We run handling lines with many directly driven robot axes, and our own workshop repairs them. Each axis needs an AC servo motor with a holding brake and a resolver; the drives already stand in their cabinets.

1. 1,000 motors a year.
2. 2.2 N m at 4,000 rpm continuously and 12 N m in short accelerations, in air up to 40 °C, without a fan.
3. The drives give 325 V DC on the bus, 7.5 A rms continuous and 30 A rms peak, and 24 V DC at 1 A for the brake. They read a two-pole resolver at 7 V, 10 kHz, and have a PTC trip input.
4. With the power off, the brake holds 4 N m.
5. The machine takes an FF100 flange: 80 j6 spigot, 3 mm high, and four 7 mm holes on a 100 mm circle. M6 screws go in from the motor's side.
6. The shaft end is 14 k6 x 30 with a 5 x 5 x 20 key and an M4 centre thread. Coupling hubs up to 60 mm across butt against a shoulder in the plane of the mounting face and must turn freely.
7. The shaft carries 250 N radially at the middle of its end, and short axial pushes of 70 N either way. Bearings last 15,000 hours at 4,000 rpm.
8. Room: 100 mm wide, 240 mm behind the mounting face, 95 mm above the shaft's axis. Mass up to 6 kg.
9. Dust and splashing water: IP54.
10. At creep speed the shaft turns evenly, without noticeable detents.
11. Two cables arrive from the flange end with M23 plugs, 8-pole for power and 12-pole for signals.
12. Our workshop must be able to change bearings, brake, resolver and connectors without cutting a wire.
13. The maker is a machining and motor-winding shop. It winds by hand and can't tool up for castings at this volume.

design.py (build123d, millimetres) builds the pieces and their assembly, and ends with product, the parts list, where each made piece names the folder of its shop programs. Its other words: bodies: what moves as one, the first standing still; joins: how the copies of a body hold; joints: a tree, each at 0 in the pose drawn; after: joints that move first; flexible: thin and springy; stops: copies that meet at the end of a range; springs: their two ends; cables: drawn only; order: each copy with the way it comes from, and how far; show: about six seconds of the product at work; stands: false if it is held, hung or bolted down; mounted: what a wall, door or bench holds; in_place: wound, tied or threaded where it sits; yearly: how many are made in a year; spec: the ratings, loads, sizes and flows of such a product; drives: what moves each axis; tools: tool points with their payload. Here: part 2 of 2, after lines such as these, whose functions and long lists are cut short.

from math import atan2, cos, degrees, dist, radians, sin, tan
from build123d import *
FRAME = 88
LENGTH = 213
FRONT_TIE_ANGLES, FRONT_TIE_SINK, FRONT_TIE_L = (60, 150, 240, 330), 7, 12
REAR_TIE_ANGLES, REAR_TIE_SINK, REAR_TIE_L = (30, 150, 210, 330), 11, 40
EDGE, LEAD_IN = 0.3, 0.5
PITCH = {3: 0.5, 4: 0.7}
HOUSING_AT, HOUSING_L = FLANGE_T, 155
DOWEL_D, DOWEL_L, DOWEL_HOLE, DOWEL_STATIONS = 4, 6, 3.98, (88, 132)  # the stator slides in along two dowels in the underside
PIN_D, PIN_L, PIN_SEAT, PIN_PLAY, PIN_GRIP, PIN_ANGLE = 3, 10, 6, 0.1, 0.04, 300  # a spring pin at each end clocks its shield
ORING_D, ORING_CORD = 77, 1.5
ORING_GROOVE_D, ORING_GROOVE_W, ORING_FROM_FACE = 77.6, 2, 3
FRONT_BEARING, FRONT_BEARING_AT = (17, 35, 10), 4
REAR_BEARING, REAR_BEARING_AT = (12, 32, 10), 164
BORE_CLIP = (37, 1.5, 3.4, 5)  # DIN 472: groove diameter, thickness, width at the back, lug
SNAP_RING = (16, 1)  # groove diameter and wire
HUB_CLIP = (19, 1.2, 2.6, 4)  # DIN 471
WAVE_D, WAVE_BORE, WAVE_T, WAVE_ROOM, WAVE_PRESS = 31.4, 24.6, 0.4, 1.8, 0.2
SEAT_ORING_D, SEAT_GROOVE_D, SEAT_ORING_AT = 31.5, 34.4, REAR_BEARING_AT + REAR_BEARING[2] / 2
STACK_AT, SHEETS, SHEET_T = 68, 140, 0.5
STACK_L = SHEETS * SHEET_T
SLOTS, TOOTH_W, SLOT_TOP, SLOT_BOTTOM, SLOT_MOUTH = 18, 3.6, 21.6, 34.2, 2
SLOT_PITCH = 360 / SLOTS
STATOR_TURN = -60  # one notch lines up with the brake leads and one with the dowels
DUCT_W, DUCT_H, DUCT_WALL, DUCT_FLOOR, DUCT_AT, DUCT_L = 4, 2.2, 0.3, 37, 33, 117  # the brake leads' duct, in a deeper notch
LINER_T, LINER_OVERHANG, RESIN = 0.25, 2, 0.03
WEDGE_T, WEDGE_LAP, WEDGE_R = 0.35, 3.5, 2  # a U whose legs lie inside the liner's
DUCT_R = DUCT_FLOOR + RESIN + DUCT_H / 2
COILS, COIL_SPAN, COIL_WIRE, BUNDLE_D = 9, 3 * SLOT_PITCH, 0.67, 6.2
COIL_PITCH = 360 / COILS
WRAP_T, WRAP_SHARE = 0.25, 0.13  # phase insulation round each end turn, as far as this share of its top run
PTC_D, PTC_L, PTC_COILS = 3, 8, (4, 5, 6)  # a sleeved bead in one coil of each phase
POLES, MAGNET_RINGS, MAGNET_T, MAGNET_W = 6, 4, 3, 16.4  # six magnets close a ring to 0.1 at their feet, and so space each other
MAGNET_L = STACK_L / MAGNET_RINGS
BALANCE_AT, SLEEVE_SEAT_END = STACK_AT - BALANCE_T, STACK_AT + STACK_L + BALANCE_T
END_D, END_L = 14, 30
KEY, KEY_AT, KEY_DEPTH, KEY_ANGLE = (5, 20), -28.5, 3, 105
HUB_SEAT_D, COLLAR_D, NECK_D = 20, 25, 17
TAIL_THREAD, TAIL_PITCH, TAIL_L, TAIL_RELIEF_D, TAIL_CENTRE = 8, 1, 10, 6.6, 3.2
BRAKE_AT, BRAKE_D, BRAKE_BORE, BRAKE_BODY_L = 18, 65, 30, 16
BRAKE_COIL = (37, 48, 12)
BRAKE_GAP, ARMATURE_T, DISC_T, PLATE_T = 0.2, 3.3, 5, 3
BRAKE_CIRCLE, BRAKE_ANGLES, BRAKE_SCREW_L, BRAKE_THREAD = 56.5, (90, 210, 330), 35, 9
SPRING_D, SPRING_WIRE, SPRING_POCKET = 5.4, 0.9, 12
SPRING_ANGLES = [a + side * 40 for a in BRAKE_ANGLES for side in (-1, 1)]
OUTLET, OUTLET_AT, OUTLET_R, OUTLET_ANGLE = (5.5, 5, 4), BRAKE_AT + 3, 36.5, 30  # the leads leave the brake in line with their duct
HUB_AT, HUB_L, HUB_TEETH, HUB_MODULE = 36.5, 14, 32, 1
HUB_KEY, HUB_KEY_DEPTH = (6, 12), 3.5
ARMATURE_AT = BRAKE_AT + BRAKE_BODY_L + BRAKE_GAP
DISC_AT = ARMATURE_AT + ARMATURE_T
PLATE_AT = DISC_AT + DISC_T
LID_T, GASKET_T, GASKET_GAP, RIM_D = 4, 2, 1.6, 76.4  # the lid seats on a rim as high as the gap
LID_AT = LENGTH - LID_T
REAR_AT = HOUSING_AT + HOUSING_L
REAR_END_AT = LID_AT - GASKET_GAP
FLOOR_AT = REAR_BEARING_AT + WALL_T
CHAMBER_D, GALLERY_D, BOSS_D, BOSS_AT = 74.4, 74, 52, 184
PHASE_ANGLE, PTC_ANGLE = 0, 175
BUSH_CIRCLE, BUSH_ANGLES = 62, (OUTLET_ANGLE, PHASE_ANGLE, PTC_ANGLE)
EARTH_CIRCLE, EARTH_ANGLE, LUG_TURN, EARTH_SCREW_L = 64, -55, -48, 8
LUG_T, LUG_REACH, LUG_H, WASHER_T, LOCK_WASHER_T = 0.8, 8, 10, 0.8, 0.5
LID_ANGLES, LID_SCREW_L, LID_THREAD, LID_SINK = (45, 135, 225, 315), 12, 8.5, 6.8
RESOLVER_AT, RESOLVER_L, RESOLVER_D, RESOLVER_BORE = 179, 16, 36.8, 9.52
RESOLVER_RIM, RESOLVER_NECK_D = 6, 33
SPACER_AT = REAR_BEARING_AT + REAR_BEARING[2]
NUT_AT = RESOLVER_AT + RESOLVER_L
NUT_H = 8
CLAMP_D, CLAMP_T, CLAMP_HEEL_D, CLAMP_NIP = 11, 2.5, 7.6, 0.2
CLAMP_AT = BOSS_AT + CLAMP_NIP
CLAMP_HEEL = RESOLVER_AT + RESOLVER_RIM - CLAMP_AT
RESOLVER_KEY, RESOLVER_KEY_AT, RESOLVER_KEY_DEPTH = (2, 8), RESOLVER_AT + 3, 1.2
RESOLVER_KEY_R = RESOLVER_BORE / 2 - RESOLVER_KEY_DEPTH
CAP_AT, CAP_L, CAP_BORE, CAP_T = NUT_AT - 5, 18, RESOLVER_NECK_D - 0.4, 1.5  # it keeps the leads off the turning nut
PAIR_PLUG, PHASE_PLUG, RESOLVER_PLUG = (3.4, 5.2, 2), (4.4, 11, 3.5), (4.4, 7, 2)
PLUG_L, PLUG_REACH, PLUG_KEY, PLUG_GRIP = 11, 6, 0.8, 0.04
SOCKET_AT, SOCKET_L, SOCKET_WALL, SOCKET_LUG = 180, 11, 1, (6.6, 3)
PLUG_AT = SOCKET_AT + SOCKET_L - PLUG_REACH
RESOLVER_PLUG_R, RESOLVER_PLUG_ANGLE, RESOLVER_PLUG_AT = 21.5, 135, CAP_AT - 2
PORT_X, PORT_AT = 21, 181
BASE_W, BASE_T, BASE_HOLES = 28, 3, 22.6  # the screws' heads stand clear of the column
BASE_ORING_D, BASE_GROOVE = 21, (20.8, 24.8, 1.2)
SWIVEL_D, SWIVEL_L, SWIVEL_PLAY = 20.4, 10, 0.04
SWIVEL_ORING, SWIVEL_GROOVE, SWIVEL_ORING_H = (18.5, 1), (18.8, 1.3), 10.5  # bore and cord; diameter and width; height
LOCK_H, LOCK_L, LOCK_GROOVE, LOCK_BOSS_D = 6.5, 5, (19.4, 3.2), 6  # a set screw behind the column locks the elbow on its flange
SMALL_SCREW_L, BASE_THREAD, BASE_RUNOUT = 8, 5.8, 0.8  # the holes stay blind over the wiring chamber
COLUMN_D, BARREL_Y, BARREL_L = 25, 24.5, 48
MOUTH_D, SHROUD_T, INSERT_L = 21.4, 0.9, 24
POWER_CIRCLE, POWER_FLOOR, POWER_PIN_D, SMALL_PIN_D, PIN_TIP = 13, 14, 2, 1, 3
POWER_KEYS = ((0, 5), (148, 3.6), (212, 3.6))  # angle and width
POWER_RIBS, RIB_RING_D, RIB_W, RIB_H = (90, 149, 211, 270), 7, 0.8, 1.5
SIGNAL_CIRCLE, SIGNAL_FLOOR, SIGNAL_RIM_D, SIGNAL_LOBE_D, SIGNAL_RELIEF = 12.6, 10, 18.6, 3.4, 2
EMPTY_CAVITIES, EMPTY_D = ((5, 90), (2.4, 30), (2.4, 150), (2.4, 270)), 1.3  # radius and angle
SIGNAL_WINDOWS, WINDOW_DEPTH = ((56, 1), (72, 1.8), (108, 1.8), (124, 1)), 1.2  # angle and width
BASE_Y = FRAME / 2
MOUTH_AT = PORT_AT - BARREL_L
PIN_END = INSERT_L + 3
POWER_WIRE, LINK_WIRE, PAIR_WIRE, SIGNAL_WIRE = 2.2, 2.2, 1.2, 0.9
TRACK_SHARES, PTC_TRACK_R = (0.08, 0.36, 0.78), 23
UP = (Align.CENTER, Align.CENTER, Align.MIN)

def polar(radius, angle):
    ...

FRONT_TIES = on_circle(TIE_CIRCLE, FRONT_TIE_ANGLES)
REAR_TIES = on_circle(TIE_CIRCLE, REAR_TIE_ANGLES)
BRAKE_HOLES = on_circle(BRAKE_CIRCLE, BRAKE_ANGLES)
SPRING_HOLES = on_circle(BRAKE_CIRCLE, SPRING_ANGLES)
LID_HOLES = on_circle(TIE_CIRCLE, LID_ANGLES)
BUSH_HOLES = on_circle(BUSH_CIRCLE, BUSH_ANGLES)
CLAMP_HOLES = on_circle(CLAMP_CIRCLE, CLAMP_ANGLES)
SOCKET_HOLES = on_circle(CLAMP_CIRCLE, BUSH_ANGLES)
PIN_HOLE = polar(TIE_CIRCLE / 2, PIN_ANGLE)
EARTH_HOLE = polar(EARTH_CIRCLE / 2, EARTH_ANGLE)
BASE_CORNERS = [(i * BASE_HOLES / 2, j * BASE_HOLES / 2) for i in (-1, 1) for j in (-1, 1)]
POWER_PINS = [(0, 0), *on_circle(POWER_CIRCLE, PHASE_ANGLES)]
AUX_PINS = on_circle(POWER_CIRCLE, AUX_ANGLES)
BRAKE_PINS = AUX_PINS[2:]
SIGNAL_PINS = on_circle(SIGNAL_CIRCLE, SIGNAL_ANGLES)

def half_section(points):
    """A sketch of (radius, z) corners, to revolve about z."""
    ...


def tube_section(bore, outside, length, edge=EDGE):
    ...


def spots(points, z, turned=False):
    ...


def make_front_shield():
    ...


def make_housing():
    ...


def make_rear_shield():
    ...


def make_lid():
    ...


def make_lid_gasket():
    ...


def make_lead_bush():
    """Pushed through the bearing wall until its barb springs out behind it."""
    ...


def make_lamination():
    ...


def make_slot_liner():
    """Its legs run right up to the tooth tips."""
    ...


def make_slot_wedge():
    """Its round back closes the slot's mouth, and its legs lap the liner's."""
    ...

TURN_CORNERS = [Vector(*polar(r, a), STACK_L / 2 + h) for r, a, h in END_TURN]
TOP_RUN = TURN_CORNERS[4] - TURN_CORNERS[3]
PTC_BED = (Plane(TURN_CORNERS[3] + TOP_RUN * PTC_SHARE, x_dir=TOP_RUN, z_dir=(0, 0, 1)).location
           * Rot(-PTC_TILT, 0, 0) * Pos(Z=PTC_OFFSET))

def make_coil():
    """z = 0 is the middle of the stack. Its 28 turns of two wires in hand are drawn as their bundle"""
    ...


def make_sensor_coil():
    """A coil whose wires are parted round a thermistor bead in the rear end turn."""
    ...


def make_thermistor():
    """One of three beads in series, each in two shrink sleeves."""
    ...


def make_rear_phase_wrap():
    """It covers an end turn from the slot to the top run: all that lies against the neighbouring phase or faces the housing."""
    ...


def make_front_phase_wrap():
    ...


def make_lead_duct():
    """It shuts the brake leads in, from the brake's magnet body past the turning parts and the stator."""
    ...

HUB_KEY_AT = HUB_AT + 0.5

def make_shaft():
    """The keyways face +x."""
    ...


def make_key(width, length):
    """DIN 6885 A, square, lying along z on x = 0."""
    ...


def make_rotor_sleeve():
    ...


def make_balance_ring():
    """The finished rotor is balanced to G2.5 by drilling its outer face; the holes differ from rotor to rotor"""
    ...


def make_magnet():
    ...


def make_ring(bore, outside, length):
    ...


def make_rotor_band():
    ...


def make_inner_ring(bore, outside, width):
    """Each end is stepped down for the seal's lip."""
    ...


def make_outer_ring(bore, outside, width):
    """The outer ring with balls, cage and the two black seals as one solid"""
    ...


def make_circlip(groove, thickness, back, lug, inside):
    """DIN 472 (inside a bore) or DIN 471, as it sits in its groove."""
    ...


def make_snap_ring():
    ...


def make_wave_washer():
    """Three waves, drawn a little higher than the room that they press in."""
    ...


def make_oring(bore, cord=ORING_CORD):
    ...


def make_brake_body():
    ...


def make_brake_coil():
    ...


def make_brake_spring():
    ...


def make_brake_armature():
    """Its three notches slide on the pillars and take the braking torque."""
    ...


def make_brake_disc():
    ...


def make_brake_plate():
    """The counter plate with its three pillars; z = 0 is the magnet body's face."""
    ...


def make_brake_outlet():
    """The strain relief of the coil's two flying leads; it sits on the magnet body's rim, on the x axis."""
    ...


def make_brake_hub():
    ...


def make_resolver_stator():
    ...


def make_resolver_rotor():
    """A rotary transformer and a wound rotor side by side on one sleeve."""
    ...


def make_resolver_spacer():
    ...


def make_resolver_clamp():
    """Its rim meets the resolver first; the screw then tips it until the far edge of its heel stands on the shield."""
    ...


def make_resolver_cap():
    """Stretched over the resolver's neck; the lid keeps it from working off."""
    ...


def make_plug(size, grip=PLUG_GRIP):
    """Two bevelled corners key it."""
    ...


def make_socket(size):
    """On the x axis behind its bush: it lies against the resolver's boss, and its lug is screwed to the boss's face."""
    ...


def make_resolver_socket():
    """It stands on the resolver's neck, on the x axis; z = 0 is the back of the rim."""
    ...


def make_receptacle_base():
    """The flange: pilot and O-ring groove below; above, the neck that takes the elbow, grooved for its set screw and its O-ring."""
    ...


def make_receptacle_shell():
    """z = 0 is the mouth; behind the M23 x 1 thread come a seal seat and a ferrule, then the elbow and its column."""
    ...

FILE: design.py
def make_power_insert():
    """Eight cavities behind a keyed shroud, with creepage ribs between the power pins."""
    r = MOUTH_D / 2
    with BuildPart() as insert:
        Cylinder(r, INSERT_L, align=UP)
        with BuildSketch():
            Circle(r - SHROUD_T)
            for angle, width in POWER_KEYS:
                with PolarLocations(r - SHROUD_T, 1, angle):
                    Rectangle(1.6 * SHROUD_T, width, mode=Mode.SUBTRACT)
        extrude(amount=POWER_FLOOR, mode=Mode.SUBTRACT)
        with BuildSketch(Plane.XY.offset(POWER_FLOOR)):
            for angle in POWER_RIBS:
                with PolarLocations(r / 2, 1, angle):
                    Rectangle(r - SHROUD_T, RIB_W)
            Circle(RIB_RING_D / 2)
            Circle(RIB_RING_D / 2 - RIB_W, mode=Mode.SUBTRACT)
        extrude(amount=-RIB_H)
        with Locations(*POWER_PINS):
            Hole(POWER_PIN_D / 2)
        with Locations(*spots(AUX_PINS, POWER_FLOOR, turned=True)):
            CounterSinkHole(SMALL_PIN_D / 2, 1.4 * SMALL_PIN_D, INSERT_L, 90)
    return insert.part


def make_signal_sleeve():
    """It lines the shell ahead of the insert, and its key clocks the plug."""
    r, length = MOUTH_D / 2, SIGNAL_FLOOR + SIGNAL_RELIEF - LEAD_IN
    with BuildPart() as sleeve:
        revolve(half_section([(r - EDGE, 0), (r, 0), (r, length), (SIGNAL_RIM_D / 2 + EDGE, length)]), Axis.Z)
        with Locations((0, r - SHROUD_T, 0)):
            Box(SHROUD_T, SHROUD_T, length - SIGNAL_RELIEF, align=(Align.CENTER, Align.MIN, Align.MIN))
    return sleeve.part


def make_signal_insert():
    """Twelve cavities in a lobed face, with a key below and four latch windows above."""
    rim = SIGNAL_RIM_D / 2
    with BuildPart() as insert:
        with Locations((0, 0, SIGNAL_FLOOR + SIGNAL_RELIEF)):
            Cylinder(MOUTH_D / 2, INSERT_L - SIGNAL_FLOOR - SIGNAL_RELIEF, align=UP)
        with BuildSketch(Plane.XY.offset(SIGNAL_FLOOR)):
            Circle(rim)
            Circle(rim - LEAD_IN, mode=Mode.SUBTRACT)
            Circle(SIGNAL_CIRCLE / 2 + EDGE)
            with Locations(*SIGNAL_PINS, (0, SIGNAL_CIRCLE / 2)):
                Circle(SIGNAL_LOBE_D / 2)
            with Locations((0, -(rim + SIGNAL_CIRCLE / 2) / 2)):
                Rectangle(SIGNAL_LOBE_D - EDGE, rim - SIGNAL_CIRCLE / 2 - LEAD_IN)
        extrude(amount=SIGNAL_RELIEF)
        with Locations(*SIGNAL_PINS):
            Hole(SMALL_PIN_D / 2)
        with Locations(*[polar(*cavity) for cavity in EMPTY_CAVITIES]):
            Hole(EMPTY_D / 2)
        with Locations((0, 0, SIGNAL_FLOOR)):
            for angle, width in SIGNAL_WINDOWS:
                with PolarLocations(rim - LEAD_IN, 1, angle):
                    Box(WINDOW_DEPTH, width, 3 * SIGNAL_RELIEF, align=UP, mode=Mode.SUBTRACT)
    return insert.part


def make_pin(d):
    """A turned contact from its tip to its crimp barrel; z = 0 is the receptacle's mouth."""
    with BuildPart() as pin:
        with Locations((0, 0, PIN_TIP)):
            Cylinder(d / 2, INSERT_L - PIN_TIP, align=UP)
        fillet(pin.edges().sort_by(Axis.Z)[0], 0.4 * d)
        with Locations((0, 0, INSERT_L)):
            Cylinder(d / 2 + 0.5, PIN_END - INSERT_L, align=UP)
    return pin.part


def make_earth_lug():
    with BuildPart() as lug:
        with BuildSketch():
            Circle(4)
            with Locations((0, LUG_REACH / 2)):
                SlotCenterToCenter(LUG_REACH, 4, rotation=90)
            Circle(2.15, mode=Mode.SUBTRACT)
        extrude(amount=LUG_T)
        with Locations((0, LUG_REACH)):
            Cylinder(1.8, LUG_H, align=UP)
    return lug.part


# ---------------------------------------------------------------- fasteners

def make_toothed_washer():
    """DIN 6798 A 4.3"""
    with BuildPart() as washer:
        with BuildSketch():
            Circle(4)
            Circle(2.15, mode=Mode.SUBTRACT)
            with PolarLocations(4, 11):
                Rectangle(2, 0.4, mode=Mode.SUBTRACT)
        extrude(amount=LOCK_WASHER_T)
    return washer.part


def make_plain_washer():
    """ISO 7089 M4"""
    return make_ring(4.3, 9, WASHER_T)


def make_dowel():
    """ISO 2338 m6"""
    with BuildPart() as dowel:
        Cylinder(DOWEL_D / 2, DOWEL_L, align=UP)
        chamfer(dowel.edges().filter_by(GeomType.CIRCLE), DOWEL_D / 10)
    return dowel.part


def make_spring_pin():
    """ISO 8752, as it sits in its hole."""
    with BuildPart() as pin:
        revolve(half_section(tube_section(0.6 * PIN_D, PIN_D + PIN_GRIP, PIN_L, 0.2)), Axis.Z)
        Box(PIN_D, 0.3, PIN_L, align=(Align.MIN, Align.CENTER, Align.MIN), mode=Mode.SUBTRACT)
    return pin.part


def shank(d, length):
    return [(0, -length), (0.38 * d, -length), (d / 2, 0.12 * d - length)]


def make_socket_screw(d, length):
    """ISO 4762"""
    head, key = {3: (5.5, 2.5), 4: (7, 3)}[d]
    with BuildPart() as screw:
        revolve(half_section([*shank(d, length), (d / 2, 0), (head / 2, 0), (head / 2, 0.9 * d), (0.45 * head, d), (0, d)]), Axis.Z)
        with BuildSketch(Plane.XY.offset(d)):
            RegularPolygon(key / 2, 6, major_radius=False)
        extrude(amount=-0.55 * d, mode=Mode.SUBTRACT)
    return screw.part


def make_button_screw(length):
    """ISO 7380 M4"""
    with BuildPart() as screw:
        revolve(half_section([*shank(4, length), (2, 0), (3.8, 0), (3.8, 0.4), (3, 1.5), (1.7, 2.2), (0, 2.2)]), Axis.Z)
        with BuildSketch(Plane.XY.offset(2.2)):
            RegularPolygon(1.25, 6, major_radius=False)
        extrude(amount=-1.4, mode=Mode.SUBTRACT)
    return screw.part


def make_sunk_screw(length):
    """ISO 10642 M3"""
    with BuildPart() as screw:
        revolve(half_section([*shank(3, length), (1.5, -1.86), (3.36, 0), (0, 0)]), Axis.Z)
        with BuildSketch():
            RegularPolygon(1, 6, major_radius=False)
        extrude(amount=-1.2, mode=Mode.SUBTRACT)
    return screw.part


def make_set_screw(length):
    """ISO 4026 M3"""
    with BuildPart() as screw:
        revolve(half_section([*shank(3, length), (1.5, 0), (0, 0)]), Axis.Z)
        with BuildSketch():
            RegularPolygon(0.75, 6, major_radius=False)
        extrude(amount=-1.6, mode=Mode.SUBTRACT)
    return screw.part


def make_nut():
    """DIN 980 V M8 x 1, all metal, self-locking"""
    with BuildPart() as nut:
        with BuildSketch():
            RegularPolygon(6.5, 6, major_radius=False)
        extrude(amount=NUT_H)
        revolve(half_section([(4, 0), (6.4, 0), (7.6, 0.8), (7.6, NUT_H - 2.4), (5.4, NUT_H), (4, NUT_H)]), Axis.Z, mode=Mode.INTERSECT)
    return nut.part


# ---------------------------------------------------------------- assembly

MOTOR = Plane((0, 0, FRAME / 2), x_dir=(-1, 0, 0), z_dir=(0, 1, 0)).location


def at(station, spot=(0, 0), turn=0):
    return MOTOR * Location((*spot, station), (0, 0, turn))


def on_top(x, height, spot=(0, 0)):
    """Upright on the rear shield, at a receptacle."""
    return MOTOR * Location((x + spot[0], height, PORT_AT + spot[1]), (-90, 0, 0))


def in_underside(station):
    return MOTOR * Location((0, -FRAME / 2, station), (-90, 0, 0))


def in_barrel(x, spot=(0, 0)):
    return at(MOUTH_AT, (x + spot[0], BASE_Y + BARREL_Y + spot[1]))


def on_coil(k):
    """Coil k's place around the motor's axis."""
    return Location((0, 0, STACK_AT + STACK_L / 2), (0, 0, COIL_ANGLES[k]))


def magnet_angle(ring, pole):
    return KEY_ANGLE + 360 / POLES * pole + SLOT_PITCH / MAGNET_RINGS * (ring - (MAGNET_RINGS - 1) / 2)


SLOT_ANGLES = [STATOR_TURN + k * SLOT_PITCH for k in range(SLOTS)]
COIL_ANGLES = [STATOR_TURN + k * COIL_PITCH for k in range(COILS)]
MAGNET_PLACES = [(ring, pole) for ring in range(MAGNET_RINGS) for pole in range(POLES)]
PLAIN_COILS = [k for k in range(COILS) if k not in PTC_COILS]

if __name__ == "__main__":
    lamination, liner, wedge, coil, magnet = make_lamination(), make_slot_liner(), make_slot_wedge(), make_coil(), make_magnet()
    front_screw, rear_screw = make_socket_screw(4, FRONT_TIE_L), make_socket_screw(4, REAR_TIE_L)
    small_screw, brake_screw, lid_screw = make_socket_screw(3, SMALL_SCREW_L), make_button_screw(BRAKE_SCREW_L), make_sunk_screw(LID_SCREW_L)
    spring, clamp, bush, oring = make_brake_spring(), make_resolver_clamp(), make_lead_bush(), make_oring(ORING_D)
    base, base_oring, shell, dowel = make_receptacle_base(), make_oring(BASE_ORING_D), make_receptacle_shell(), make_dowel()
    power_pin, small_pin, spring_pin = make_pin(POWER_PIN_D), make_pin(SMALL_PIN_D), make_spring_pin()
    sensor_coil, thermistor, front_wrap, rear_wrap = make_sensor_coil(), make_thermistor(), make_front_phase_wrap(), make_rear_phase_wrap()
    balance_ring, swivel_oring, set_screw = make_balance_ring(), make_oring(*SWIVEL_ORING), make_set_screw(LOCK_L)
    pair_socket, pair_plug = make_socket(PAIR_PLUG), make_plug(PAIR_PLUG)
    over, sides = Rot(180, 0, 0), (PORT_X, -PORT_X)
    assembly = Compound(children=[
        at(0) * make_front_shield(),  # Front shield-1
        at(HOUSING_AT) * make_housing(),  # Housing-1
        at(REAR_AT) * make_rear_shield(),  # Rear shield-1
        at(LID_AT - (GASKET_T + GASKET_GAP) / 2) * make_lid_gasket(),  # Lid gasket-1
        at(LID_AT) * make_lid(),  # Lid-1
        *[at(s) * oring for s in (HOUSING_AT + ORING_FROM_FACE, REAR_AT - ORING_FROM_FACE)],  # O-ring
        *[at(s, PIN_HOLE) * spring_pin for s in (HOUSING_AT + PIN_SEAT - PIN_L, REAR_AT - PIN_SEAT)],  # Shield pin
        *[at(FRONT_TIE_SINK, p) * over * front_screw for p in FRONT_TIES],  # Front screw
        *[at(REAR_END_AT - REAR_TIE_SINK, p) * rear_screw for p in REAR_TIES],  # Rear screw
        *[at(LENGTH, p) * lid_screw for p in LID_HOLES],  # Lid screw
        *[at(STACK_AT + k * SHEET_T, turn=STATOR_TURN) * lamination for k in range(SHEETS)],  # Lamination
        *[in_underside(s) * dowel for s in DOWEL_STATIONS],  # Stator dowel
        *[at(STACK_AT - LINER_OVERHANG, turn=a) * liner for a in SLOT_ANGLES],  # Slot liner
        *[at(STACK_AT - LINER_OVERHANG, turn=a) * wedge for a in SLOT_ANGLES],  # Slot wedge
        *[MOTOR * on_coil(k) * coil for k in PLAIN_COILS],  # Coil
        *[MOTOR * on_coil(k) * sensor_coil for k in PTC_COILS],  # Sensor coil
        *[MOTOR * on_coil(k) * PTC_BED * thermistor for k in PTC_COILS],  # Thermistor
        *[MOTOR * on_coil(k) * front_wrap for k in range(COILS)],  # Front phase wrap
        *[MOTOR * on_coil(k) * rear_wrap for k in range(COILS)],  # Rear phase wrap
        at(DUCT_AT, polar(DUCT_R, OUTLET_ANGLE), OUTLET_ANGLE) * make_lead_duct(),  # Lead duct-1
        at(0, turn=KEY_ANGLE) * make_shaft(),  # Shaft-1
        at(KEY_AT, polar(END_D / 2 - KEY_DEPTH, KEY_ANGLE), KEY_ANGLE) * make_key(*KEY),  # Output key-1
        at(STACK_AT) * make_rotor_sleeve(),  # Rotor sleeve-1
        *[at(s) * balance_ring for s in (BALANCE_AT, STACK_AT + STACK_L)],  # Balance ring
        *[at(STACK_AT + ring * MAGNET_L + 0.05, turn=magnet_angle(ring, pole)) * magnet for ring, pole in MAGNET_PLACES],  # Magnet
        at(STACK_AT) * make_rotor_band(),  # Rotor band-1
        at(FRONT_BEARING_AT) * make_inner_ring(*FRONT_BEARING),  # Front bearing inner-1
        at(FRONT_BEARING_AT) * make_outer_ring(*FRONT_BEARING),  # Front bearing outer-1
        at(FRONT_BEARING_AT + FRONT_BEARING[2]) * make_circlip(*BORE_CLIP, inside=True),  # Bearing circlip-1
        at(FRONT_BEARING_AT - SNAP_RING[1], turn=KEY_ANGLE + 150) * make_snap_ring(),  # Snap ring-1
        at(REAR_BEARING_AT) * make_inner_ring(*REAR_BEARING),  # Rear bearing inner-1
        at(REAR_BEARING_AT) * make_outer_ring(*REAR_BEARING),  # Rear bearing outer-1
        at(SPACER_AT - WAVE_PRESS) * make_wave_washer(),  # Wave washer-1
        at(SEAT_ORING_AT) * make_oring(SEAT_ORING_D),  # Bearing O-ring-1
        at(BRAKE_AT) * make_brake_body(),  # Brake body-1
        at(BRAKE_AT + BRAKE_BODY_L - BRAKE_COIL[2]) * make_brake_coil(),  # Brake coil-1
        *[at(BRAKE_AT + BRAKE_BODY_L - SPRING_POCKET, p) * spring for p in SPRING_HOLES],  # Brake spring
        at(ARMATURE_AT) * make_brake_armature(),  # Brake armature-1
        at(DISC_AT, turn=KEY_ANGLE) * make_brake_disc(),  # Brake disc-1
        at(BRAKE_AT + BRAKE_BODY_L) * make_brake_plate(),  # Brake plate-1
        at(OUTLET_AT, turn=OUTLET_ANGLE) * make_brake_outlet(),  # Brake outlet-1
        *[at(PLATE_AT + PLATE_T, p) * brake_screw for p in BRAKE_HOLES],  # Brake screw
        at(HUB_AT, turn=KEY_ANGLE) * make_brake_hub(),  # Brake hub-1
        at(HUB_KEY_AT, polar(HUB_SEAT_D / 2 - HUB_KEY_DEPTH, KEY_ANGLE), KEY_ANGLE) * make_key(*HUB_KEY),  # Hub key-1
        at(HUB_AT - HUB_CLIP[1]) * make_circlip(*HUB_CLIP, inside=False),  # Hub circlip-1
        at(SPACER_AT) * make_resolver_spacer(),  # Resolver spacer-1
        at(RESOLVER_KEY_AT, polar(RESOLVER_KEY_R, KEY_ANGLE), KEY_ANGLE) * make_key(*RESOLVER_KEY),  # Resolver key-1
        at(RESOLVER_AT, turn=KEY_ANGLE) * make_resolver_rotor(),  # Resolver rotor-1
        at(NUT_AT) * make_nut(),  # Resolver nut-1
        at(RESOLVER_AT) * make_resolver_stator(),  # Resolver stator-1
        at(RESOLVER_AT + RESOLVER_RIM, turn=RESOLVER_PLUG_ANGLE) * make_resolver_socket(),  # Resolver socket-1
        at(RESOLVER_PLUG_AT, polar(RESOLVER_PLUG_R, RESOLVER_PLUG_ANGLE), RESOLVER_PLUG_ANGLE) * make_plug(RESOLVER_PLUG),  # Resolver plug-1
        at(CAP_AT) * make_resolver_cap(),  # Resolver cap-1
        *[at(CLAMP_AT, p) * clamp for p in CLAMP_HOLES],  # Resolver clamp
        *[at(CLAMP_AT + CLAMP_HEEL + CLAMP_T, p) * small_screw for p in CLAMP_HOLES],  # Clamp screw
        *[at(REAR_BEARING_AT, p) * bush for p in BUSH_HOLES],  # Lead bush
        at(SOCKET_AT, turn=OUTLET_ANGLE) * pair_socket,  # Brake socket-1
        at(SOCKET_AT, turn=PHASE_ANGLE) * make_socket(PHASE_PLUG),  # Phase socket-1
        at(SOCKET_AT, turn=PTC_ANGLE) * pair_socket,  # Thermistor socket-1
        *[at(BOSS_AT + SOCKET_LUG[1], p) * small_screw for p in SOCKET_HOLES],  # Lug screw
        at(PLUG_AT, BUSH_HOLES[0], OUTLET_ANGLE) * pair_plug,  # Brake plug-1
        at(PLUG_AT, BUSH_HOLES[1], PHASE_ANGLE) * make_plug(PHASE_PLUG),  # Phase plug-1
        at(PLUG_AT, BUSH_HOLES[2], PTC_ANGLE) * pair_plug,  # Thermistor plug-1
        at(FLOOR_AT, EARTH_HOLE, LUG_TURN) * make_earth_lug(),  # Earth lug-1
        at(FLOOR_AT + LUG_T, EARTH_HOLE) * make_plain_washer(),  # Earth washer-1
        at(FLOOR_AT + LUG_T + WASHER_T, EARTH_HOLE) * make_toothed_washer(),  # Earth lock washer-1
        at(FLOOR_AT + LUG_T + WASHER_T + LOCK_WASHER_T, EARTH_HOLE) * make_socket_screw(4, EARTH_SCREW_L),  # Earth screw-1
        *[on_top(x, BASE_Y + BASE_GROOVE[2] / 2) * base_oring for x in sides],  # Receptacle O-ring
        *[on_top(x, BASE_Y) * base for x in sides],  # Receptacle base
        *[on_top(x, BASE_Y + BASE_T, p) * small_screw for x in sides for p in BASE_CORNERS],  # Receptacle screw
        *[on_top(x, BASE_Y + SWIVEL_ORING_H) * swivel_oring for x in sides],  # Elbow O-ring
        *[at(PORT_AT + LOCK_GROOVE[0] / 2 + LOCK_L, (x, BASE_Y + LOCK_H)) * set_screw for x in sides],  # Elbow set screw
        in_barrel(PORT_X) * shell,  # Power shell-1
        in_barrel(PORT_X) * make_power_insert(),  # Power insert-1
        *[in_barrel(PORT_X, p) * power_pin for p in POWER_PINS],  # Power pin
        *[in_barrel(PORT_X, p) * small_pin for p in BRAKE_PINS],  # Brake pin
        in_barrel(-PORT_X) * shell,  # Signal shell-1
        in_barrel(-PORT_X) * Pos(Z=LEAD_IN) * make_signal_sleeve(),  # Signal sleeve-1
        in_barrel(-PORT_X) * make_signal_insert(),  # Signal insert-1
        *[in_barrel(-PORT_X, p) * small_pin for p in SIGNAL_PINS],  # Signal pin
    ])


# ---------------------------------------------------------------- wiring and product

def copies(name, count):
    return [f"{name}-{k + 1}" for k in range(count)]


def world(x, y, station):
    return [-x, station, y + FRAME / 2]


def outward(angle):
    x, y = polar(1, angle)
    return [-x, 0, y]


def front(*names, travel=20):
    return {"put": list(names), "from": [0, -1, 0], "travel": travel}


def rear(*names, travel=20):
    return {"put": list(names), "from": [0, 1, 0], "travel": travel}


def above(*names, travel=20):
    return {"put": list(names), "from": [0, 0, 1], "travel": travel}


def lead(d, colour, *corners):
    """A wire through corners (x, y, station), each rounded to a little over three diameters."""
    points = [Vector(world(*c)) for c in corners]
    ways = [(b - a).normalized() for a, b in zip(points, points[1:])]
    through = [(points[0], ways[0])]
    for corner, before, after in zip(points[1:], ways, ways[1:]):
        leg = 3.2 * d * tan(radians(before.get_angle(after)) / 2)
        through += [(corner - before * leg, before), (corner + after * leg, after)]
    through.append((points[-1], ways[-1]))
    return {"d": d, "finish": f"{colour} plastic", "through": [["frame", list(p), list(way)] for p, way in through]}


def from_pin(x, pin, offset):
    """Corners from a contact's crimp barrel back into the elbow, where the wire turns down the column."""
    spot = (x + pin[0], BASE_Y + BARREL_Y + pin[1])
    return (*spot, MOUTH_AT + PIN_END), (*spot, PORT_AT + offset)


def beside(radius, angle, side):
    """A spot so far to the side of a radial line."""
    return tuple(a + b for a, b in zip(polar(radius, angle), polar(side, angle + 90)))


def on_run(k, share, lift=LINK_WIRE / 2):
    """Radius, angle and station of a wire that lies on coil k's rear end turn, so far along its top run."""
    x, y, z = TURN_CORNERS[3] + TOP_RUN * share
    return dist((x, y), (0, 0)), COIL_ANGLES[k] + degrees(atan2(y, x)), STACK_AT + STACK_L / 2 + z + BUNDLE_D / 2 + lift


def round_axis(radius, start, end, station):
    """Corners of an arc about the motor's axis."""
    steps = max(round(abs(end - start) / 12), 1)
    return [(*polar(radius, start + (end - start) * k / steps), station) for k in range(steps + 1)]


def coil_link(first, second, track):
    """Two winding wires in a glass sleeve with a 0.4 wall, laced onto the rear winding head."""
    (radius, start, station), end = on_run(first, TRACK_SHARES[track]), on_run(second, TRACK_SHARES[track])[1]
    over = round_axis(radius, start + 8, end - 8, station + WRAP_T)
    return lead(LINK_WIRE, "yellow", (*polar(radius, start + 1), station), *over, (*polar(radius, end - 1), station))


def phase_lead(k, colour, radius, side, track, lift):
    """From the phase socket through its bush to the first coil of phase k."""
    contact, in_bush = beside(BUSH_CIRCLE / 2, PHASE_ANGLE, (k - 1) * PHASE_PLUG[2]), beside(radius, PHASE_ANGLE, side)
    r, angle, station = on_run(k, TRACK_SHARES[track], POWER_WIRE / 2)
    over = round_axis(BUSH_CIRCLE / 2 - 1, PHASE_ANGLE + 25, angle - 30, station + lift) if lift else []
    return lead(POWER_WIRE, colour, (*contact, SOCKET_AT), (*contact, SOCKET_AT - 1.5), (*in_bush, FLOOR_AT + 1), (*in_bush, station + lift),
                *over, (*polar(r, angle - 5 * bool(lift)), station))


def brake_lead(colour, side):
    """The brake's own lead: straight from its outlet through the duct and a bush to its socket."""
    outlet, duct = beside(OUTLET_R, OUTLET_ANGLE, 0.8 * side), beside(DUCT_R, OUTLET_ANGLE, 0.8 * side)
    contact, start = beside(BUSH_CIRCLE / 2, OUTLET_ANGLE, side * PAIR_PLUG[2] / 2), OUTLET_AT + OUTLET[2]
    return lead(PAIR_WIRE, colour, (*outlet, start), (*outlet, start + 1.5), (*duct, DUCT_AT - 1.5), (*duct, DUCT_AT + DUCT_L + 2),
                (*contact, REAR_BEARING_AT - 2), (*contact, SOCKET_AT))


def from_bead(k, end):
    """Corners from one end of the bead in coil k, straight out of its bed."""
    return [tuple((on_coil(k) * PTC_BED * Pos(end * PTC_L / 4, 0, PTC_D / 2 + out)).position) for out in (0, 5.8)]


def bead_link(first, second):
    return lead(PAIR_WIRE, "white", *from_bead(first, 1), *from_bead(second, -1)[::-1])


def thermistor_lead(k, side):
    contact, level = beside(BUSH_CIRCLE / 2, PTC_ANGLE, side * PAIR_PLUG[2] / 2), REAR_BEARING_AT - 4.5
    return lead(PAIR_WIRE, "white", *from_bead(k, side), (*polar(PTC_TRACK_R, PTC_ANGLE + 14 * side), level), (*contact, level),
                (*contact, SOCKET_AT))


def pigtail(d, colour, port, pin, offset, y, loop, end, *between):
    """From a receptacle's contact down the column to height y, back to the station loop, across, and forward to end."""
    x = port + pin[0]
    return lead(d, colour, *from_pin(port, pin, offset), (x, y, PORT_AT + offset), (x, y, loop), *between, (*end[:2], loop), end)


def plug_back(size, angle, side):
    return *beside(BUSH_CIRCLE / 2, angle, side * size[2]), PLUG_AT + PLUG_L


def resolver_pigtail(colour, pin, y, loop, row, side):
    pitch = RESOLVER_PLUG[2]
    end = (*beside(RESOLVER_PLUG_R + row * pitch / 2, RESOLVER_PLUG_ANGLE, side * pitch), RESOLVER_PLUG_AT + PLUG_L)
    return pigtail(SIGNAL_WIRE, colour, -PORT_X, SIGNAL_PINS[pin], SIGNAL_PINS[pin][1], y, loop, end)


def earth_pigtail(loop):
    barrel = tuple(a + b for a, b in zip(EARTH_HOLE, polar(LUG_REACH, 90 + LUG_TURN)))
    return pigtail(POWER_WIRE, "green", PORT_X, POWER_PINS[0], 1, 28.5, loop, (*barrel, FLOOR_AT + LUG_H),
                   *round_axis(CHAMBER_D / 2 - 1.5, 32, -20, loop))


BRAKE = "spring-applied holding brake 24 V 12 W, 4.5 N m, 65 mm"
FRONT_BALL_BEARING = {"bought": "BEARING 6003 2RS C3", "material": "bearing steel 100Cr6"}
REAR_BALL_BEARING = {"bought": "BEARING 6201 2RS C3", "material": "bearing steel 100Cr6"}
RESOLVER = "frameless resolver size 15, 2-pole, 7 V 10 kHz"
POWER = "M23 angled power receptacle, 8-pole, 630 V 30 A"
SIGNAL = "M23 angled signal receptacle, 12-pole, 160 V 7 A"
WINDING = {"bought": f"enamelled copper wire {COIL_WIRE} mm, class F, 14 m", "material": "copper", "finish": "copper", "grams": 45}
WRAP = {"bought": f"aramid paper tape {WRAP_T} mm, class H", "finish": "#e8dfc0 plastic", "grams": 0.13}
HOUSED = {"material": "PA6-GF30 V0", "finish": "white plastic"}
ELBOW = {"material": "zinc", "finish": "nickel", "grams": 52,
         "threads": [{"male": False, "d": 3, "pitch": PITCH[3], "from": [0, LOCK_H - BARREL_Y, BARREL_L + LOCK_GROOVE[0] / 2 + LOCK_L],
                      "to": [0, LOCK_H - BARREL_Y, BARREL_L + SWIVEL_D / 2]}]}

LAMINATIONS, LINERS, WEDGES = copies("Lamination", SHEETS), copies("Slot liner", SLOTS), copies("Slot wedge", SLOTS)
COIL_NAMES = [f"Sensor coil-{PTC_COILS.index(k) + 1}" if k in PTC_COILS else f"Coil-{PLAIN_COILS.index(k) + 1}" for k in range(COILS)]
BEADS, FRONT_WRAPS, REAR_WRAPS = copies("Thermistor", len(PTC_COILS)), copies("Front phase wrap", COILS), copies("Rear phase wrap", COILS)
MAGNETS, SPRINGS = copies("Magnet", len(MAGNET_PLACES)), copies("Brake spring", len(SPRING_ANGLES))
DOWELS, SHIELD_PINS, BALANCE_RINGS = copies("Stator dowel", len(DOWEL_STATIONS)), copies("Shield pin", 2), copies("Balance ring", 2)
PLUGGED = ("Brake", "Phase", "Thermistor", "Resolver")

product = {
    "name": "AC servo motor with holding brake, 88 mm frame",
    "yearly": 1000,
    "pieces": {
        "Front shield": {"folder": "front_shield", "material": "aluminium 6061-T6", "finish": "aluminium"},
        "Housing": {"folder": "housing", "material": "aluminium 6063-T6", "finish": "black paint"},
        "Rear shield": {"folder": "rear_shield", "material": "aluminium 6061-T6", "finish": "black paint"},
        "Lid": {"folder": "lid", "material": "aluminium 5052-H32", "finish": "black paint"},
        "Lid gasket": {"folder": "lid_gasket", "material": "rubber NBR", "finish": "black rubber"},  # 50 Shore A
        # The sheets are annealed, and blued for insulation
        "Lamination": {"folder": "lamination", "material": "electrical steel M400-50A", "finish": "blackened steel"},
        # Class F, because the thermistors trip at 145 C, which is too hot for plain PET film
        "Slot liner": {"bought": f"aramid-polyester-aramid slot laminate {LINER_T} mm, class F, 74 mm wide", "finish": "#e8dfc0 plastic",
                       "grams": 0.7, "flexible": True},
        "Slot wedge": {"bought": f"aramid-polyester-aramid slot laminate {WEDGE_T} mm, class F, 74 mm wide", "finish": "#e8dfc0 plastic",
                       "grams": 0.3, "flexible": True},
        "Shaft": {"folder": "shaft", "material": "steel C45", "finish": "steel"},
        "Rotor sleeve": {"folder": "rotor_sleeve", "material": "steel C45", "finish": "steel"},
        "Balance ring": {"folder": "balance_ring", "material": "brass C360", "finish": "brass"},
        "Resolver cap": {"folder": "resolver_cap", "material": "silicone", "finish": "white rubber"},
        "Resolver spacer": {"folder": "resolver_spacer", "material": "stainless steel 303", "finish": "stainless steel"},
        "Resolver clamp": {"folder": "resolver_clamp", "material": "stainless steel 303", "finish": "stainless steel"},
        "Lead bush": {"folder": "lead_bush", "material": "silicone", "finish": "white rubber"},
        "Coil": WINDING,
        "Sensor coil": WINDING,
        "Front phase wrap": WRAP,
        "Rear phase wrap": WRAP,
        "Lead duct": {"bought": f"varnished glass-fibre sleeving, class F, flat {DUCT_W} x {DUCT_H}", "finish": "#c9a227 plastic", "grams": 0.6},
        "Thermistor": {"bought": "PTC thermistor 145 C, bead of a DIN 44082 triple set with reinforced insulation, 4 kV",
                       "finish": "blue plastic", "grams": 0.1},
        "Magnet": {"bought": f"NdFeB N38SH arc magnet R19.5 x R16.5 x {MAGNET_W} x 17.4", "finish": "nickel", "grams": 6.7},  # north and south in turn
        "Rotor band": {"bought": "aramid roving with epoxy resin", "finish": "#c9a227 plastic", "grams": 3},
        "Output key": {"bought": "parallel key DIN 6885 A 5x5x20", "material": "steel C45", "finish": "steel"},
        "Hub key": {"bought": "parallel key DIN 6885 A 6x6x12", "material": "steel C45", "finish": "steel"},
        "Resolver key": {"bought": "parallel key DIN 6885 A 2x2x8", "material": "steel C45", "finish": "steel"},
        "Stator dowel": {"bought": f"ISO2338 {DOWEL_D}x{DOWEL_L}"},
        "Shield pin": {"bought": f"slotted spring pin ISO 8752 {PIN_D}x{PIN_L}", "material": "spring steel", "finish": "blackened steel"},
        # Both bearings are sealed and greased; their C3 clearance leaves play when they are pressed on and the shaft is warm
        "Front bearing inner": {**FRONT_BALL_BEARING, "finish": "steel"},
        "Front bearing outer": {**FRONT_BALL_BEARING, "finish": "black"},
        "Rear bearing inner": {**REAR_BALL_BEARING, "finish": "steel"},
        "Rear bearing outer": {**REAR_BALL_BEARING, "finish": "black"},
        "Bearing circlip": {"bought": "circlip DIN 472 35x1.5", "material": "spring steel", "finish": "blackened steel", "flexible": True},
        "Hub circlip": {"bought": "circlip DIN 471 20x1.2", "material": "spring steel", "finish": "blackened steel", "flexible": True},
        "Snap ring": {"bought": "round-wire snap ring 16 x 1, earless circlip", "material": "spring steel", "finish": "blackened steel", "flexible": True},
        "Wave washer": {"bought": "wave washer for a 32 mm bearing bore, free height 3.8, 100 N at 1.8", "material": "spring steel", "finish": "blackened steel", "flexible": True},
        "O-ring": {"bought": f"ORING {ORING_D}x{ORING_CORD}", "material": "rubber NBR"},
        "Bearing O-ring": {"bought": f"ORING {SEAT_ORING_D}x{ORING_CORD}", "material": "rubber FKM"},
        "Brake body": {"bought": BRAKE, "material": "mild steel S235", "finish": "zinc steel", "grams": 230},
        "Brake coil": {"bought": BRAKE, "material": "copper", "finish": "copper", "grams": 48},
        "Brake spring": {"bought": BRAKE, "material": "spring steel", "finish": "steel", "grams": 0.6},
        "Brake armature": {"bought": BRAKE, "material": "mild steel S235", "finish": "blackened steel", "grams": 61},
        "Brake disc": {"bought": BRAKE, "finish": "#6b5238 plastic", "grams": 10},
        "Brake plate": {"bought": BRAKE, "material": "mild steel S235", "finish": "zinc steel", "grams": 57},
        "Brake outlet": {"bought": BRAKE, **HOUSED, "grams": 0.2},
        "Brake hub": {"bought": "splined hub for the holding brake, bore 20", "material": "steel C45", "finish": "blackened steel", "grams": 50},
        "Resolver stator": {"bought": RESOLVER, "finish": "stainless steel", "grams": 50},
        "Resolver rotor": {"bought": RESOLVER, "finish": "copper", "grams": 22},
        "Resolver socket": {"bought": RESOLVER, **HOUSED, "grams": 0.5},
        "Resolver plug": {"bought": "keyed 6-pole crimp plug with friction lock, 2 mm pitch, 3 A", **HOUSED, "grams": 0.5},
        "Phase socket": {"bought": "keyed 3-pole crimp socket with screw lug, 500 V 30 A", **HOUSED, "grams": 2.5},
        "Phase plug": {"bought": "keyed 3-pole crimp plug with friction lock, 500 V 30 A", **HOUSED, "grams": 1.5},
        "Brake socket": {"bought": "keyed 2-pole crimp socket with screw lug, 2 mm pitch, 3 A", **HOUSED, "grams": 0.9},
        "Brake plug": {"bought": "keyed 2-pole crimp plug with friction lock, 2 mm pitch, 3 A", **HOUSED, "grams": 0.3},
        "Thermistor socket": {"bought": "keyed 2-pole crimp socket with screw lug, 2 mm pitch, gold contacts", **HOUSED, "grams": 0.9},
        "Thermistor plug": {"bought": "keyed 2-pole crimp plug with friction lock, 2 mm pitch, gold contacts", **HOUSED, "grams": 0.3},
        "Resolver nut": {"bought": "all-metal lock nut DIN 980 V M8x1", "material": "steel C45", "finish": "zinc steel",
                         "threads": [{"male": False, "d": TAIL_THREAD, "pitch": TAIL_PITCH, "from": [0, 0, 0], "to": [0, 0, NUT_H]}]},
        "Receptacle O-ring": {"bought": f"ORING {BASE_ORING_D}x{ORING_CORD}", "material": "rubber NBR"},
        # The receptacles are the two-part kind: a mounting flange, and an elbow that is pushed onto it and locked by a set screw
        "Receptacle base": {"bought": f"M23 mounting flange {BASE_W} x {BASE_W} for a push-on elbow", "material": "zinc", "finish": "nickel", "grams": 16},
        "Elbow O-ring": {"bought": f"ORING {SWIVEL_ORING[0]}x{SWIVEL_ORING[1]}", "material": "rubber NBR"},
        "Elbow set screw": {"bought": f"ISO4026 M3x{LOCK_L}", "finish": "zinc steel"},
        "Power shell": {"bought": POWER, **ELBOW},
        "Power insert": {"bought": POWER, "material": "PA6-GF30 V0", "finish": "#5a1a14 plastic", "grams": 6},
        "Power pin": {"bought": POWER, "material": "brass C360", "finish": "gold", "grams": 0.7},
        # A motor with a brake has standard contacts in two of the four small cavities
        "Brake pin": {"bought": POWER, "material": "brass C360", "finish": "gold", "grams": 0.2},
        "Signal shell": {"bought": SIGNAL, **ELBOW},
        "Signal sleeve": {"bought": SIGNAL, "material": "PBT-GF30 V0", "finish": "#4a6247 plastic", "grams": 0.8},
        "Signal insert": {"bought": SIGNAL, "material": "PBT-GF30 V0", "finish": "#dcd8c8 plastic", "grams": 6},
        "Signal pin": {"bought": SIGNAL, "material": "brass C360", "finish": "gold", "grams": 0.2},
        "Earth lug": {"bought": "ring terminal M4, 1.5 mm2, bent 90 deg", "material": "copper", "finish": "tin", "grams": 1},
        "Earth washer": {"bought": "ISO7089 M4"},
        "Earth lock washer": {"bought": "toothed lock washer DIN 6798 A 4.3", "material": "spring steel", "finish": "zinc steel"},
        "Earth screw": {"bought": f"ISO4762 M4x{EARTH_SCREW_L}"},
        # These screws carry a locking patch; M4 is tightened to 2.2 N m, M3 to 1 N m, the clamp and lug screws to 0.6 N m
        "Front screw": {"bought": f"ISO4762 M4x{FRONT_TIE_L}", "finish": "zinc steel"},
        "Rear screw": {"bought": f"ISO4762 M4x{REAR_TIE_L}", "finish": "zinc steel"},
        "Brake screw": {"bought": f"ISO7380 M4x{BRAKE_SCREW_L}"},
        "Lid screw": {"bought": f"ISO10642 M3x{LID_SCREW_L}", "finish": "zinc steel"},
        "Clamp screw": {"bought": f"ISO4762 M3x{SMALL_SCREW_L}"},
        "Lug screw": {"bought": f"ISO4762 M3x{SMALL_SCREW_L}"},
        "Receptacle screw": {"bought": f"ISO4762 M3x{SMALL_SCREW_L}", "finish": "zinc steel"},
    },
    "bodies": {
        "frame": ["Housing-1"],
        "rotor": ["Shaft-1", "Output key-1", "Rotor sleeve-1", *BALANCE_RINGS, *MAGNETS, "Rotor band-1", "Front bearing inner-1",
                  "Rear bearing inner-1", "Snap ring-1", "Brake hub-1", "Brake disc-1", "Hub key-1", "Hub circlip-1", "Resolver spacer-1",
                  "Resolver key-1", "Resolver rotor-1", "Resolver nut-1"],
        "armature": ["Brake armature-1"],
    },
    "joins": [
        *[[a, b, "weld"] for a, b in zip(LAMINATIONS, LAMINATIONS[1:])],
        # The stator is shrunk into the housing at 180 C; the dowels clock it, and carry the torque should the fit ease when hot
        *[[name, "Housing-1", "press"] for name in LAMINATIONS],
        *[[name, "Housing-1", "press"] for name in DOWELS + SHIELD_PINS],
        *[[name, LAMINATIONS[0], "glue"] for name in LINERS],
        *[[COIL_NAMES[k], LINERS[(2 * k + side) % SLOTS], "glue"] for k in range(COILS) for side in (0, 3)],
        *[[COIL_NAMES[k], WEDGES[(2 * k + side) % SLOTS], "glue"] for k in range(COILS) for side in (0, 3)],
        *[[wraps[k], COIL_NAMES[k], "glue"] for wraps in (FRONT_WRAPS, REAR_WRAPS) for k in range(COILS)],
        *[[name, COIL_NAMES[k], "glue"] for name, k in zip(BEADS, PTC_COILS)],
        ["Lead duct-1", "Housing-1", "glue"],  # epoxy holds its length before the stack against the bore
        *[[name, "Shaft-1", "press"] for name in ("Rotor sleeve-1", *BALANCE_RINGS)],  # shrunk on hot, before the magnets are bonded
        *[[name, "Rotor sleeve-1", "glue"] for name in MAGNETS],
        *[["Rotor band-1", name, "glue"] for name in MAGNETS],
        ["Front bearing inner-1", "Shaft-1", "press"],
        ["Rear bearing inner-1", "Shaft-1", "press"],
        # Retaining compound for 175 C takes the locating ring's play, keeps it from creeping and seals its seat; the circlip backs it up
        ["Front bearing outer-1", "Front shield-1", "glue"],
        ["Output key-1", "Shaft-1", "press"],
        ["Resolver key-1", "Shaft-1", "press"],
        *[[name, "Rear shield-1", "snap"] for name in copies("Lead bush", len(BUSH_ANGLES))],
        *[[f"{name} plug-1", f"{name} socket-1", "press"] for name in PLUGGED],
        ["Resolver cap-1", "Resolver stator-1", "press"],
    ],
    "joints": [
        {"name": "shaft", "type": "hinge", "on": "frame", "moves": "rotor", "at": world(0, 0, 0), "axis": [0, 1, 0], "after": {"brake": BRAKE_GAP}},
        {"name": "brake", "type": "slide", "on": "frame", "moves": "armature", "at": world(0, 0, ARMATURE_AT), "axis": [0, -1, 0], "range": [0, BRAKE_GAP]},
    ],
    "stops": [{"joint": "brake", "at": 0, "between": ["Brake armature-1", "Brake disc-1"]},
              {"joint": "brake", "at": BRAKE_GAP, "between": ["Brake armature-1", "Brake body-1"]}],
    "springs": [{"copy": name, "from": ["frame", world(*p, BRAKE_AT + BRAKE_BODY_L - SPRING_POCKET)], "to": ["armature", world(*p, ARMATURE_AT)]}
                for name, p in zip(SPRINGS, SPRING_HOLES)],
    "drives": [{"joint": "shaft", "by": ["Coil-1", "Magnet-1"], "rated": 2.2, "peak": 12, "speed": 24000, "brake": True}],
    "tools": [{"on": "Shaft-1", "at": world(0, 0, -END_L / 2), "payload_kg": 25}],
    # The servo drive stands in a cabinet of its own; its two cables end at the receptacles.
    # It has the mains fuse and the current limit; its I2t model ends a peak within seconds, and the thermistors trip it on lasting overload.
    # The winding never lies on the mains itself.
    # Motor rail: the drive's inverter, 325 V DC bus, 4.7 A rated, 6.4 A at standstill, 26 A peak -> three 30 A power pins ->
    #   1.5 mm2 leads U, V, W -> three-pole plug -> three coils in series in each phase -> star point.
    # Earth: the power receptacle's middle pin -> 1.5 mm2 lead -> ring lug under its own screw in the rear shield.
    #   Housing, front shield and receptacles are earthed through their bare joint faces, the lid through its countersinks.
    # Brake rail: the drive's brake output, 24 V DC 0.5 A -> two small power pins -> two-pole plug -> 0.25 mm2 leads in the duct -> brake coil.
    # Resolver: the drive's 7 V 10 kHz 50 mA carrier, and its sine and cosine inputs -> six signal pins -> three 0.14 mm2 pairs -> six-pole plug.
    # Thermistors: the drive's PTC input, 2.5 V 1 mA -> two signal pins -> two-pole plug -> three beads in series, one in each phase.
    #   Beads and their leads have reinforced insulation to the winding, as IEC 61800-5-1 asks.
    # Stop: the drive's stop circuit cuts the motor rail and the brake rail; the springs then hold the shaft.
    "cables": [
        # The elbows' pigtails
        pigtail(POWER_WIRE, "black", PORT_X, POWER_PINS[2], 1, 26, 207, plug_back(PHASE_PLUG, PHASE_ANGLE, -1)),
        pigtail(POWER_WIRE, "brown", PORT_X, POWER_PINS[3], -3, 21, 204.5, plug_back(PHASE_PLUG, PHASE_ANGLE, 0)),
        pigtail(POWER_WIRE, "grey", PORT_X, POWER_PINS[1], 4.5, 29, 203.3, plug_back(PHASE_PLUG, PHASE_ANGLE, 1)),
        earth_pigtail(207),
        pigtail(PAIR_WIRE, "red", PORT_X, BRAKE_PINS[1], 2, 26.5, 200, plug_back(PAIR_PLUG, OUTLET_ANGLE, 0.5)),
        pigtail(PAIR_WIRE, "blue", PORT_X, BRAKE_PINS[0], -2, 22.5, 202, plug_back(PAIR_PLUG, OUTLET_ANGLE, -0.5)),
        pigtail(SIGNAL_WIRE, "white", -PORT_X, SIGNAL_PINS[5], -3, 16, 201, plug_back(PAIR_PLUG, PTC_ANGLE, -0.5)),
        pigtail(SIGNAL_WIRE, "white", -PORT_X, SIGNAL_PINS[6], 1, 18, 203, plug_back(PAIR_PLUG, PTC_ANGLE, 0.5)),
        *[resolver_pigtail(*way) for way in (("red", 1, 28, 203, -1, -1), ("black", 2, 25, 202.5, 1, -1), ("yellow", 0, 28, 205, -1, 0),
                                             ("blue", 3, 25, 203, 1, 0), ("orange", 4, 22, 203, 1, 1), ("violet", 7, 23, 205, -1, 1))],
        # The winding, its thermistors and the brake
        phase_lead(0, "black", 29.6, -1.6, 1, 0), phase_lead(1, "brown", 29.6, 1.2, 2, 0), phase_lead(2, "grey", 32.4, 1.2, 2, 2.7),
        *[coil_link(k, k + 3, k % 3) for k in range(COILS - 3)],
        *[coil_link(k, k + 1, 0) for k in (COILS - 3, COILS - 2)],
        thermistor_lead(PTC_COILS[0], -1), *map(bead_link, PTC_COILS, PTC_COILS[1:]), thermistor_lead(PTC_COILS[-1], 1),
        brake_lead("red", 1), brake_lead("blue", -1),
    ],
    "order": [
        {"put": ["Housing-1"]},
        # The dowels are pressed flush first: the stator's notch finds them while the hot housing is still loose on it
        {"put": DOWELS, "from": [0, 0, -1], "travel": 10},
        # The heads are laced, and the whole is impregnated, once wraps and beads are in
        {"group": "stator", "steps": [
            {"put": [LAMINATIONS[0]]},
            *[rear(name, travel=5) for name in LAMINATIONS[1:]],
            rear(*LINERS, travel=80),
            {"put": COIL_NAMES, "in_place": "wound"},
            rear(*WEDGES, travel=95),
            {"put": FRONT_WRAPS + REAR_WRAPS, "in_place": "wound"},
            *[{"put": [name], "from": list(Plane(MOTOR * on_coil(k) * PTC_BED).z_dir), "travel": 10} for name, k in zip(BEADS, PTC_COILS)]]},
        rear("@stator", travel=140),
        front("Lead duct-1", travel=145),
        front(SHIELD_PINS[0]),
        rear(SHIELD_PINS[1]),
        {"group": "front end", "steps": [
            {"put": ["Front shield-1"]},
            rear("Front bearing inner-1", "Front bearing outer-1"),
            rear("Bearing circlip-1"),
            rear("O-ring-1")]},
        {"group": "drive end", "steps": [
            {"put": ["Shaft-1"]},
            rear(BALANCE_RINGS[0], travel=145),
            rear("Rotor sleeve-1", travel=140),
            rear(BALANCE_RINGS[1], travel=70),
            # The magnets are bonded unmagnetised, in a comb that steps the rings; the banded rotor is magnetised, then balanced
            *[{"put": [name], "from": outward(magnet_angle(*place)), "travel": 10} for name, place in zip(MAGNETS, MAGNET_PLACES)],
            {"put": ["Rotor band-1"], "in_place": "wound"},
            {"put": ["Hub key-1", "Resolver key-1"], "from": outward(KEY_ANGLE), "travel": 10},
            front("Brake hub-1", travel=90),
            front("Hub circlip-1", travel=75),
            rear("Rear bearing inner-1", "Rear bearing outer-1", travel=45),
            # The brake is meshed with its hub in the open, and stays released by 24 V on its leads until its screws are tight
            front("Brake body-1", "Brake coil-1", *SPRINGS, "Brake armature-1", "Brake disc-1", "Brake plate-1", "Brake outlet-1", travel=85),
            front("@front end", travel=55),
            front("Snap ring-1", travel=40),
            rear(*copies("Brake screw", 3), travel=200)]},
        # The rotor goes in between centres, the tail's centre reaching through the open rear end; the brake leads are drawn through their duct
        front("@drive end", travel=210),
        front(*copies("Front screw", 4)),
        {"group": "rear end", "steps": [
            {"put": ["Rear shield-1"]},
            front(*copies("Lead bush", len(BUSH_ANGLES))),
            front("Bearing O-ring-1"),
            front("Wave washer-1"),
            front("O-ring-2")]},
        rear("@rear end", travel=50),
        rear(*copies("Rear screw", 4), travel=55),
        rear("Resolver spacer-1", travel=40),
        rear("Resolver rotor-1", "Resolver stator-1", "Resolver socket-1", travel=35),
        rear("Resolver nut-1"),
        rear(*copies("Resolver clamp", 3), travel=30),
        rear(*copies("Clamp screw", 3), travel=35),
        # The leads' contacts click into their sockets once they are through the bushes
        rear(*[f"{name} socket-1" for name in PLUGGED[:3]], travel=35),
        rear(*copies("Lug screw", len(BUSH_ANGLES)), travel=35),
        above(*copies("Receptacle O-ring", 2)),
        above(*copies("Receptacle base", 2)),
        above(*copies("Receptacle screw", 8)),
        above(*copies("Elbow O-ring", 2)),
        # Each elbow is wired on the bench; its plugs and the earth lug drop through the flange into the chamber
        above("Power shell-1", "Power insert-1", *copies("Power pin", 4), *copies("Brake pin", 2)),
        above("Signal shell-1", "Signal sleeve-1", "Signal insert-1", *copies("Signal pin", 8)),
        rear(*copies("Elbow set screw", 2)),
        rear("Earth lug-1", travel=45),
        rear("Earth washer-1", travel=45),
        rear("Earth lock washer-1", travel=45),
        rear("Earth screw-1", travel=50),
        rear(*[f"{name} plug-1" for name in PLUGGED], travel=30),
        # With the rotor locked by direct current, the resolver is turned to its null and its clamps are tightened; then the cap goes on
        rear("Resolver cap-1"),
        rear("Lid gasket-1"),
        rear("Lid-1"),
        rear(*copies("Lid screw", 4)),
        {"put": ["Output key-1"], "from": outward(KEY_ANGLE), "travel": 10},
    ],
    "show": [{"move": {"brake": BRAKE_GAP}, "seconds": 0.4},
             {"move": {"shaft": 90}, "seconds": 0.7}, {"move": {"shaft": 180}, "seconds": 0.7},
             {"move": {"shaft": 1080}, "seconds": 2.2}, {"move": {"shaft": 720}, "seconds": 1.6},
             {"move": {"brake": 0}, "seconds": 0.4}],
    "stands": False,
    "mounted": ["Front shield-1"],
    "spec": {"size": [FRAME, LENGTH + END_L, None], "grams": 4500, "volts": 230, "watts": 920, "ip": 54,
             "mates": [["Front shield-1", "PCD 100"], ["Shaft-1", "M4"]],
             "loads": [{"on": "Shaft-1", "newtons": 250, "way": [0, 0, -1], "at": world(0, 0, -END_L / 2)}, {"joint": "shaft", "newton_metres": 12}]},
}
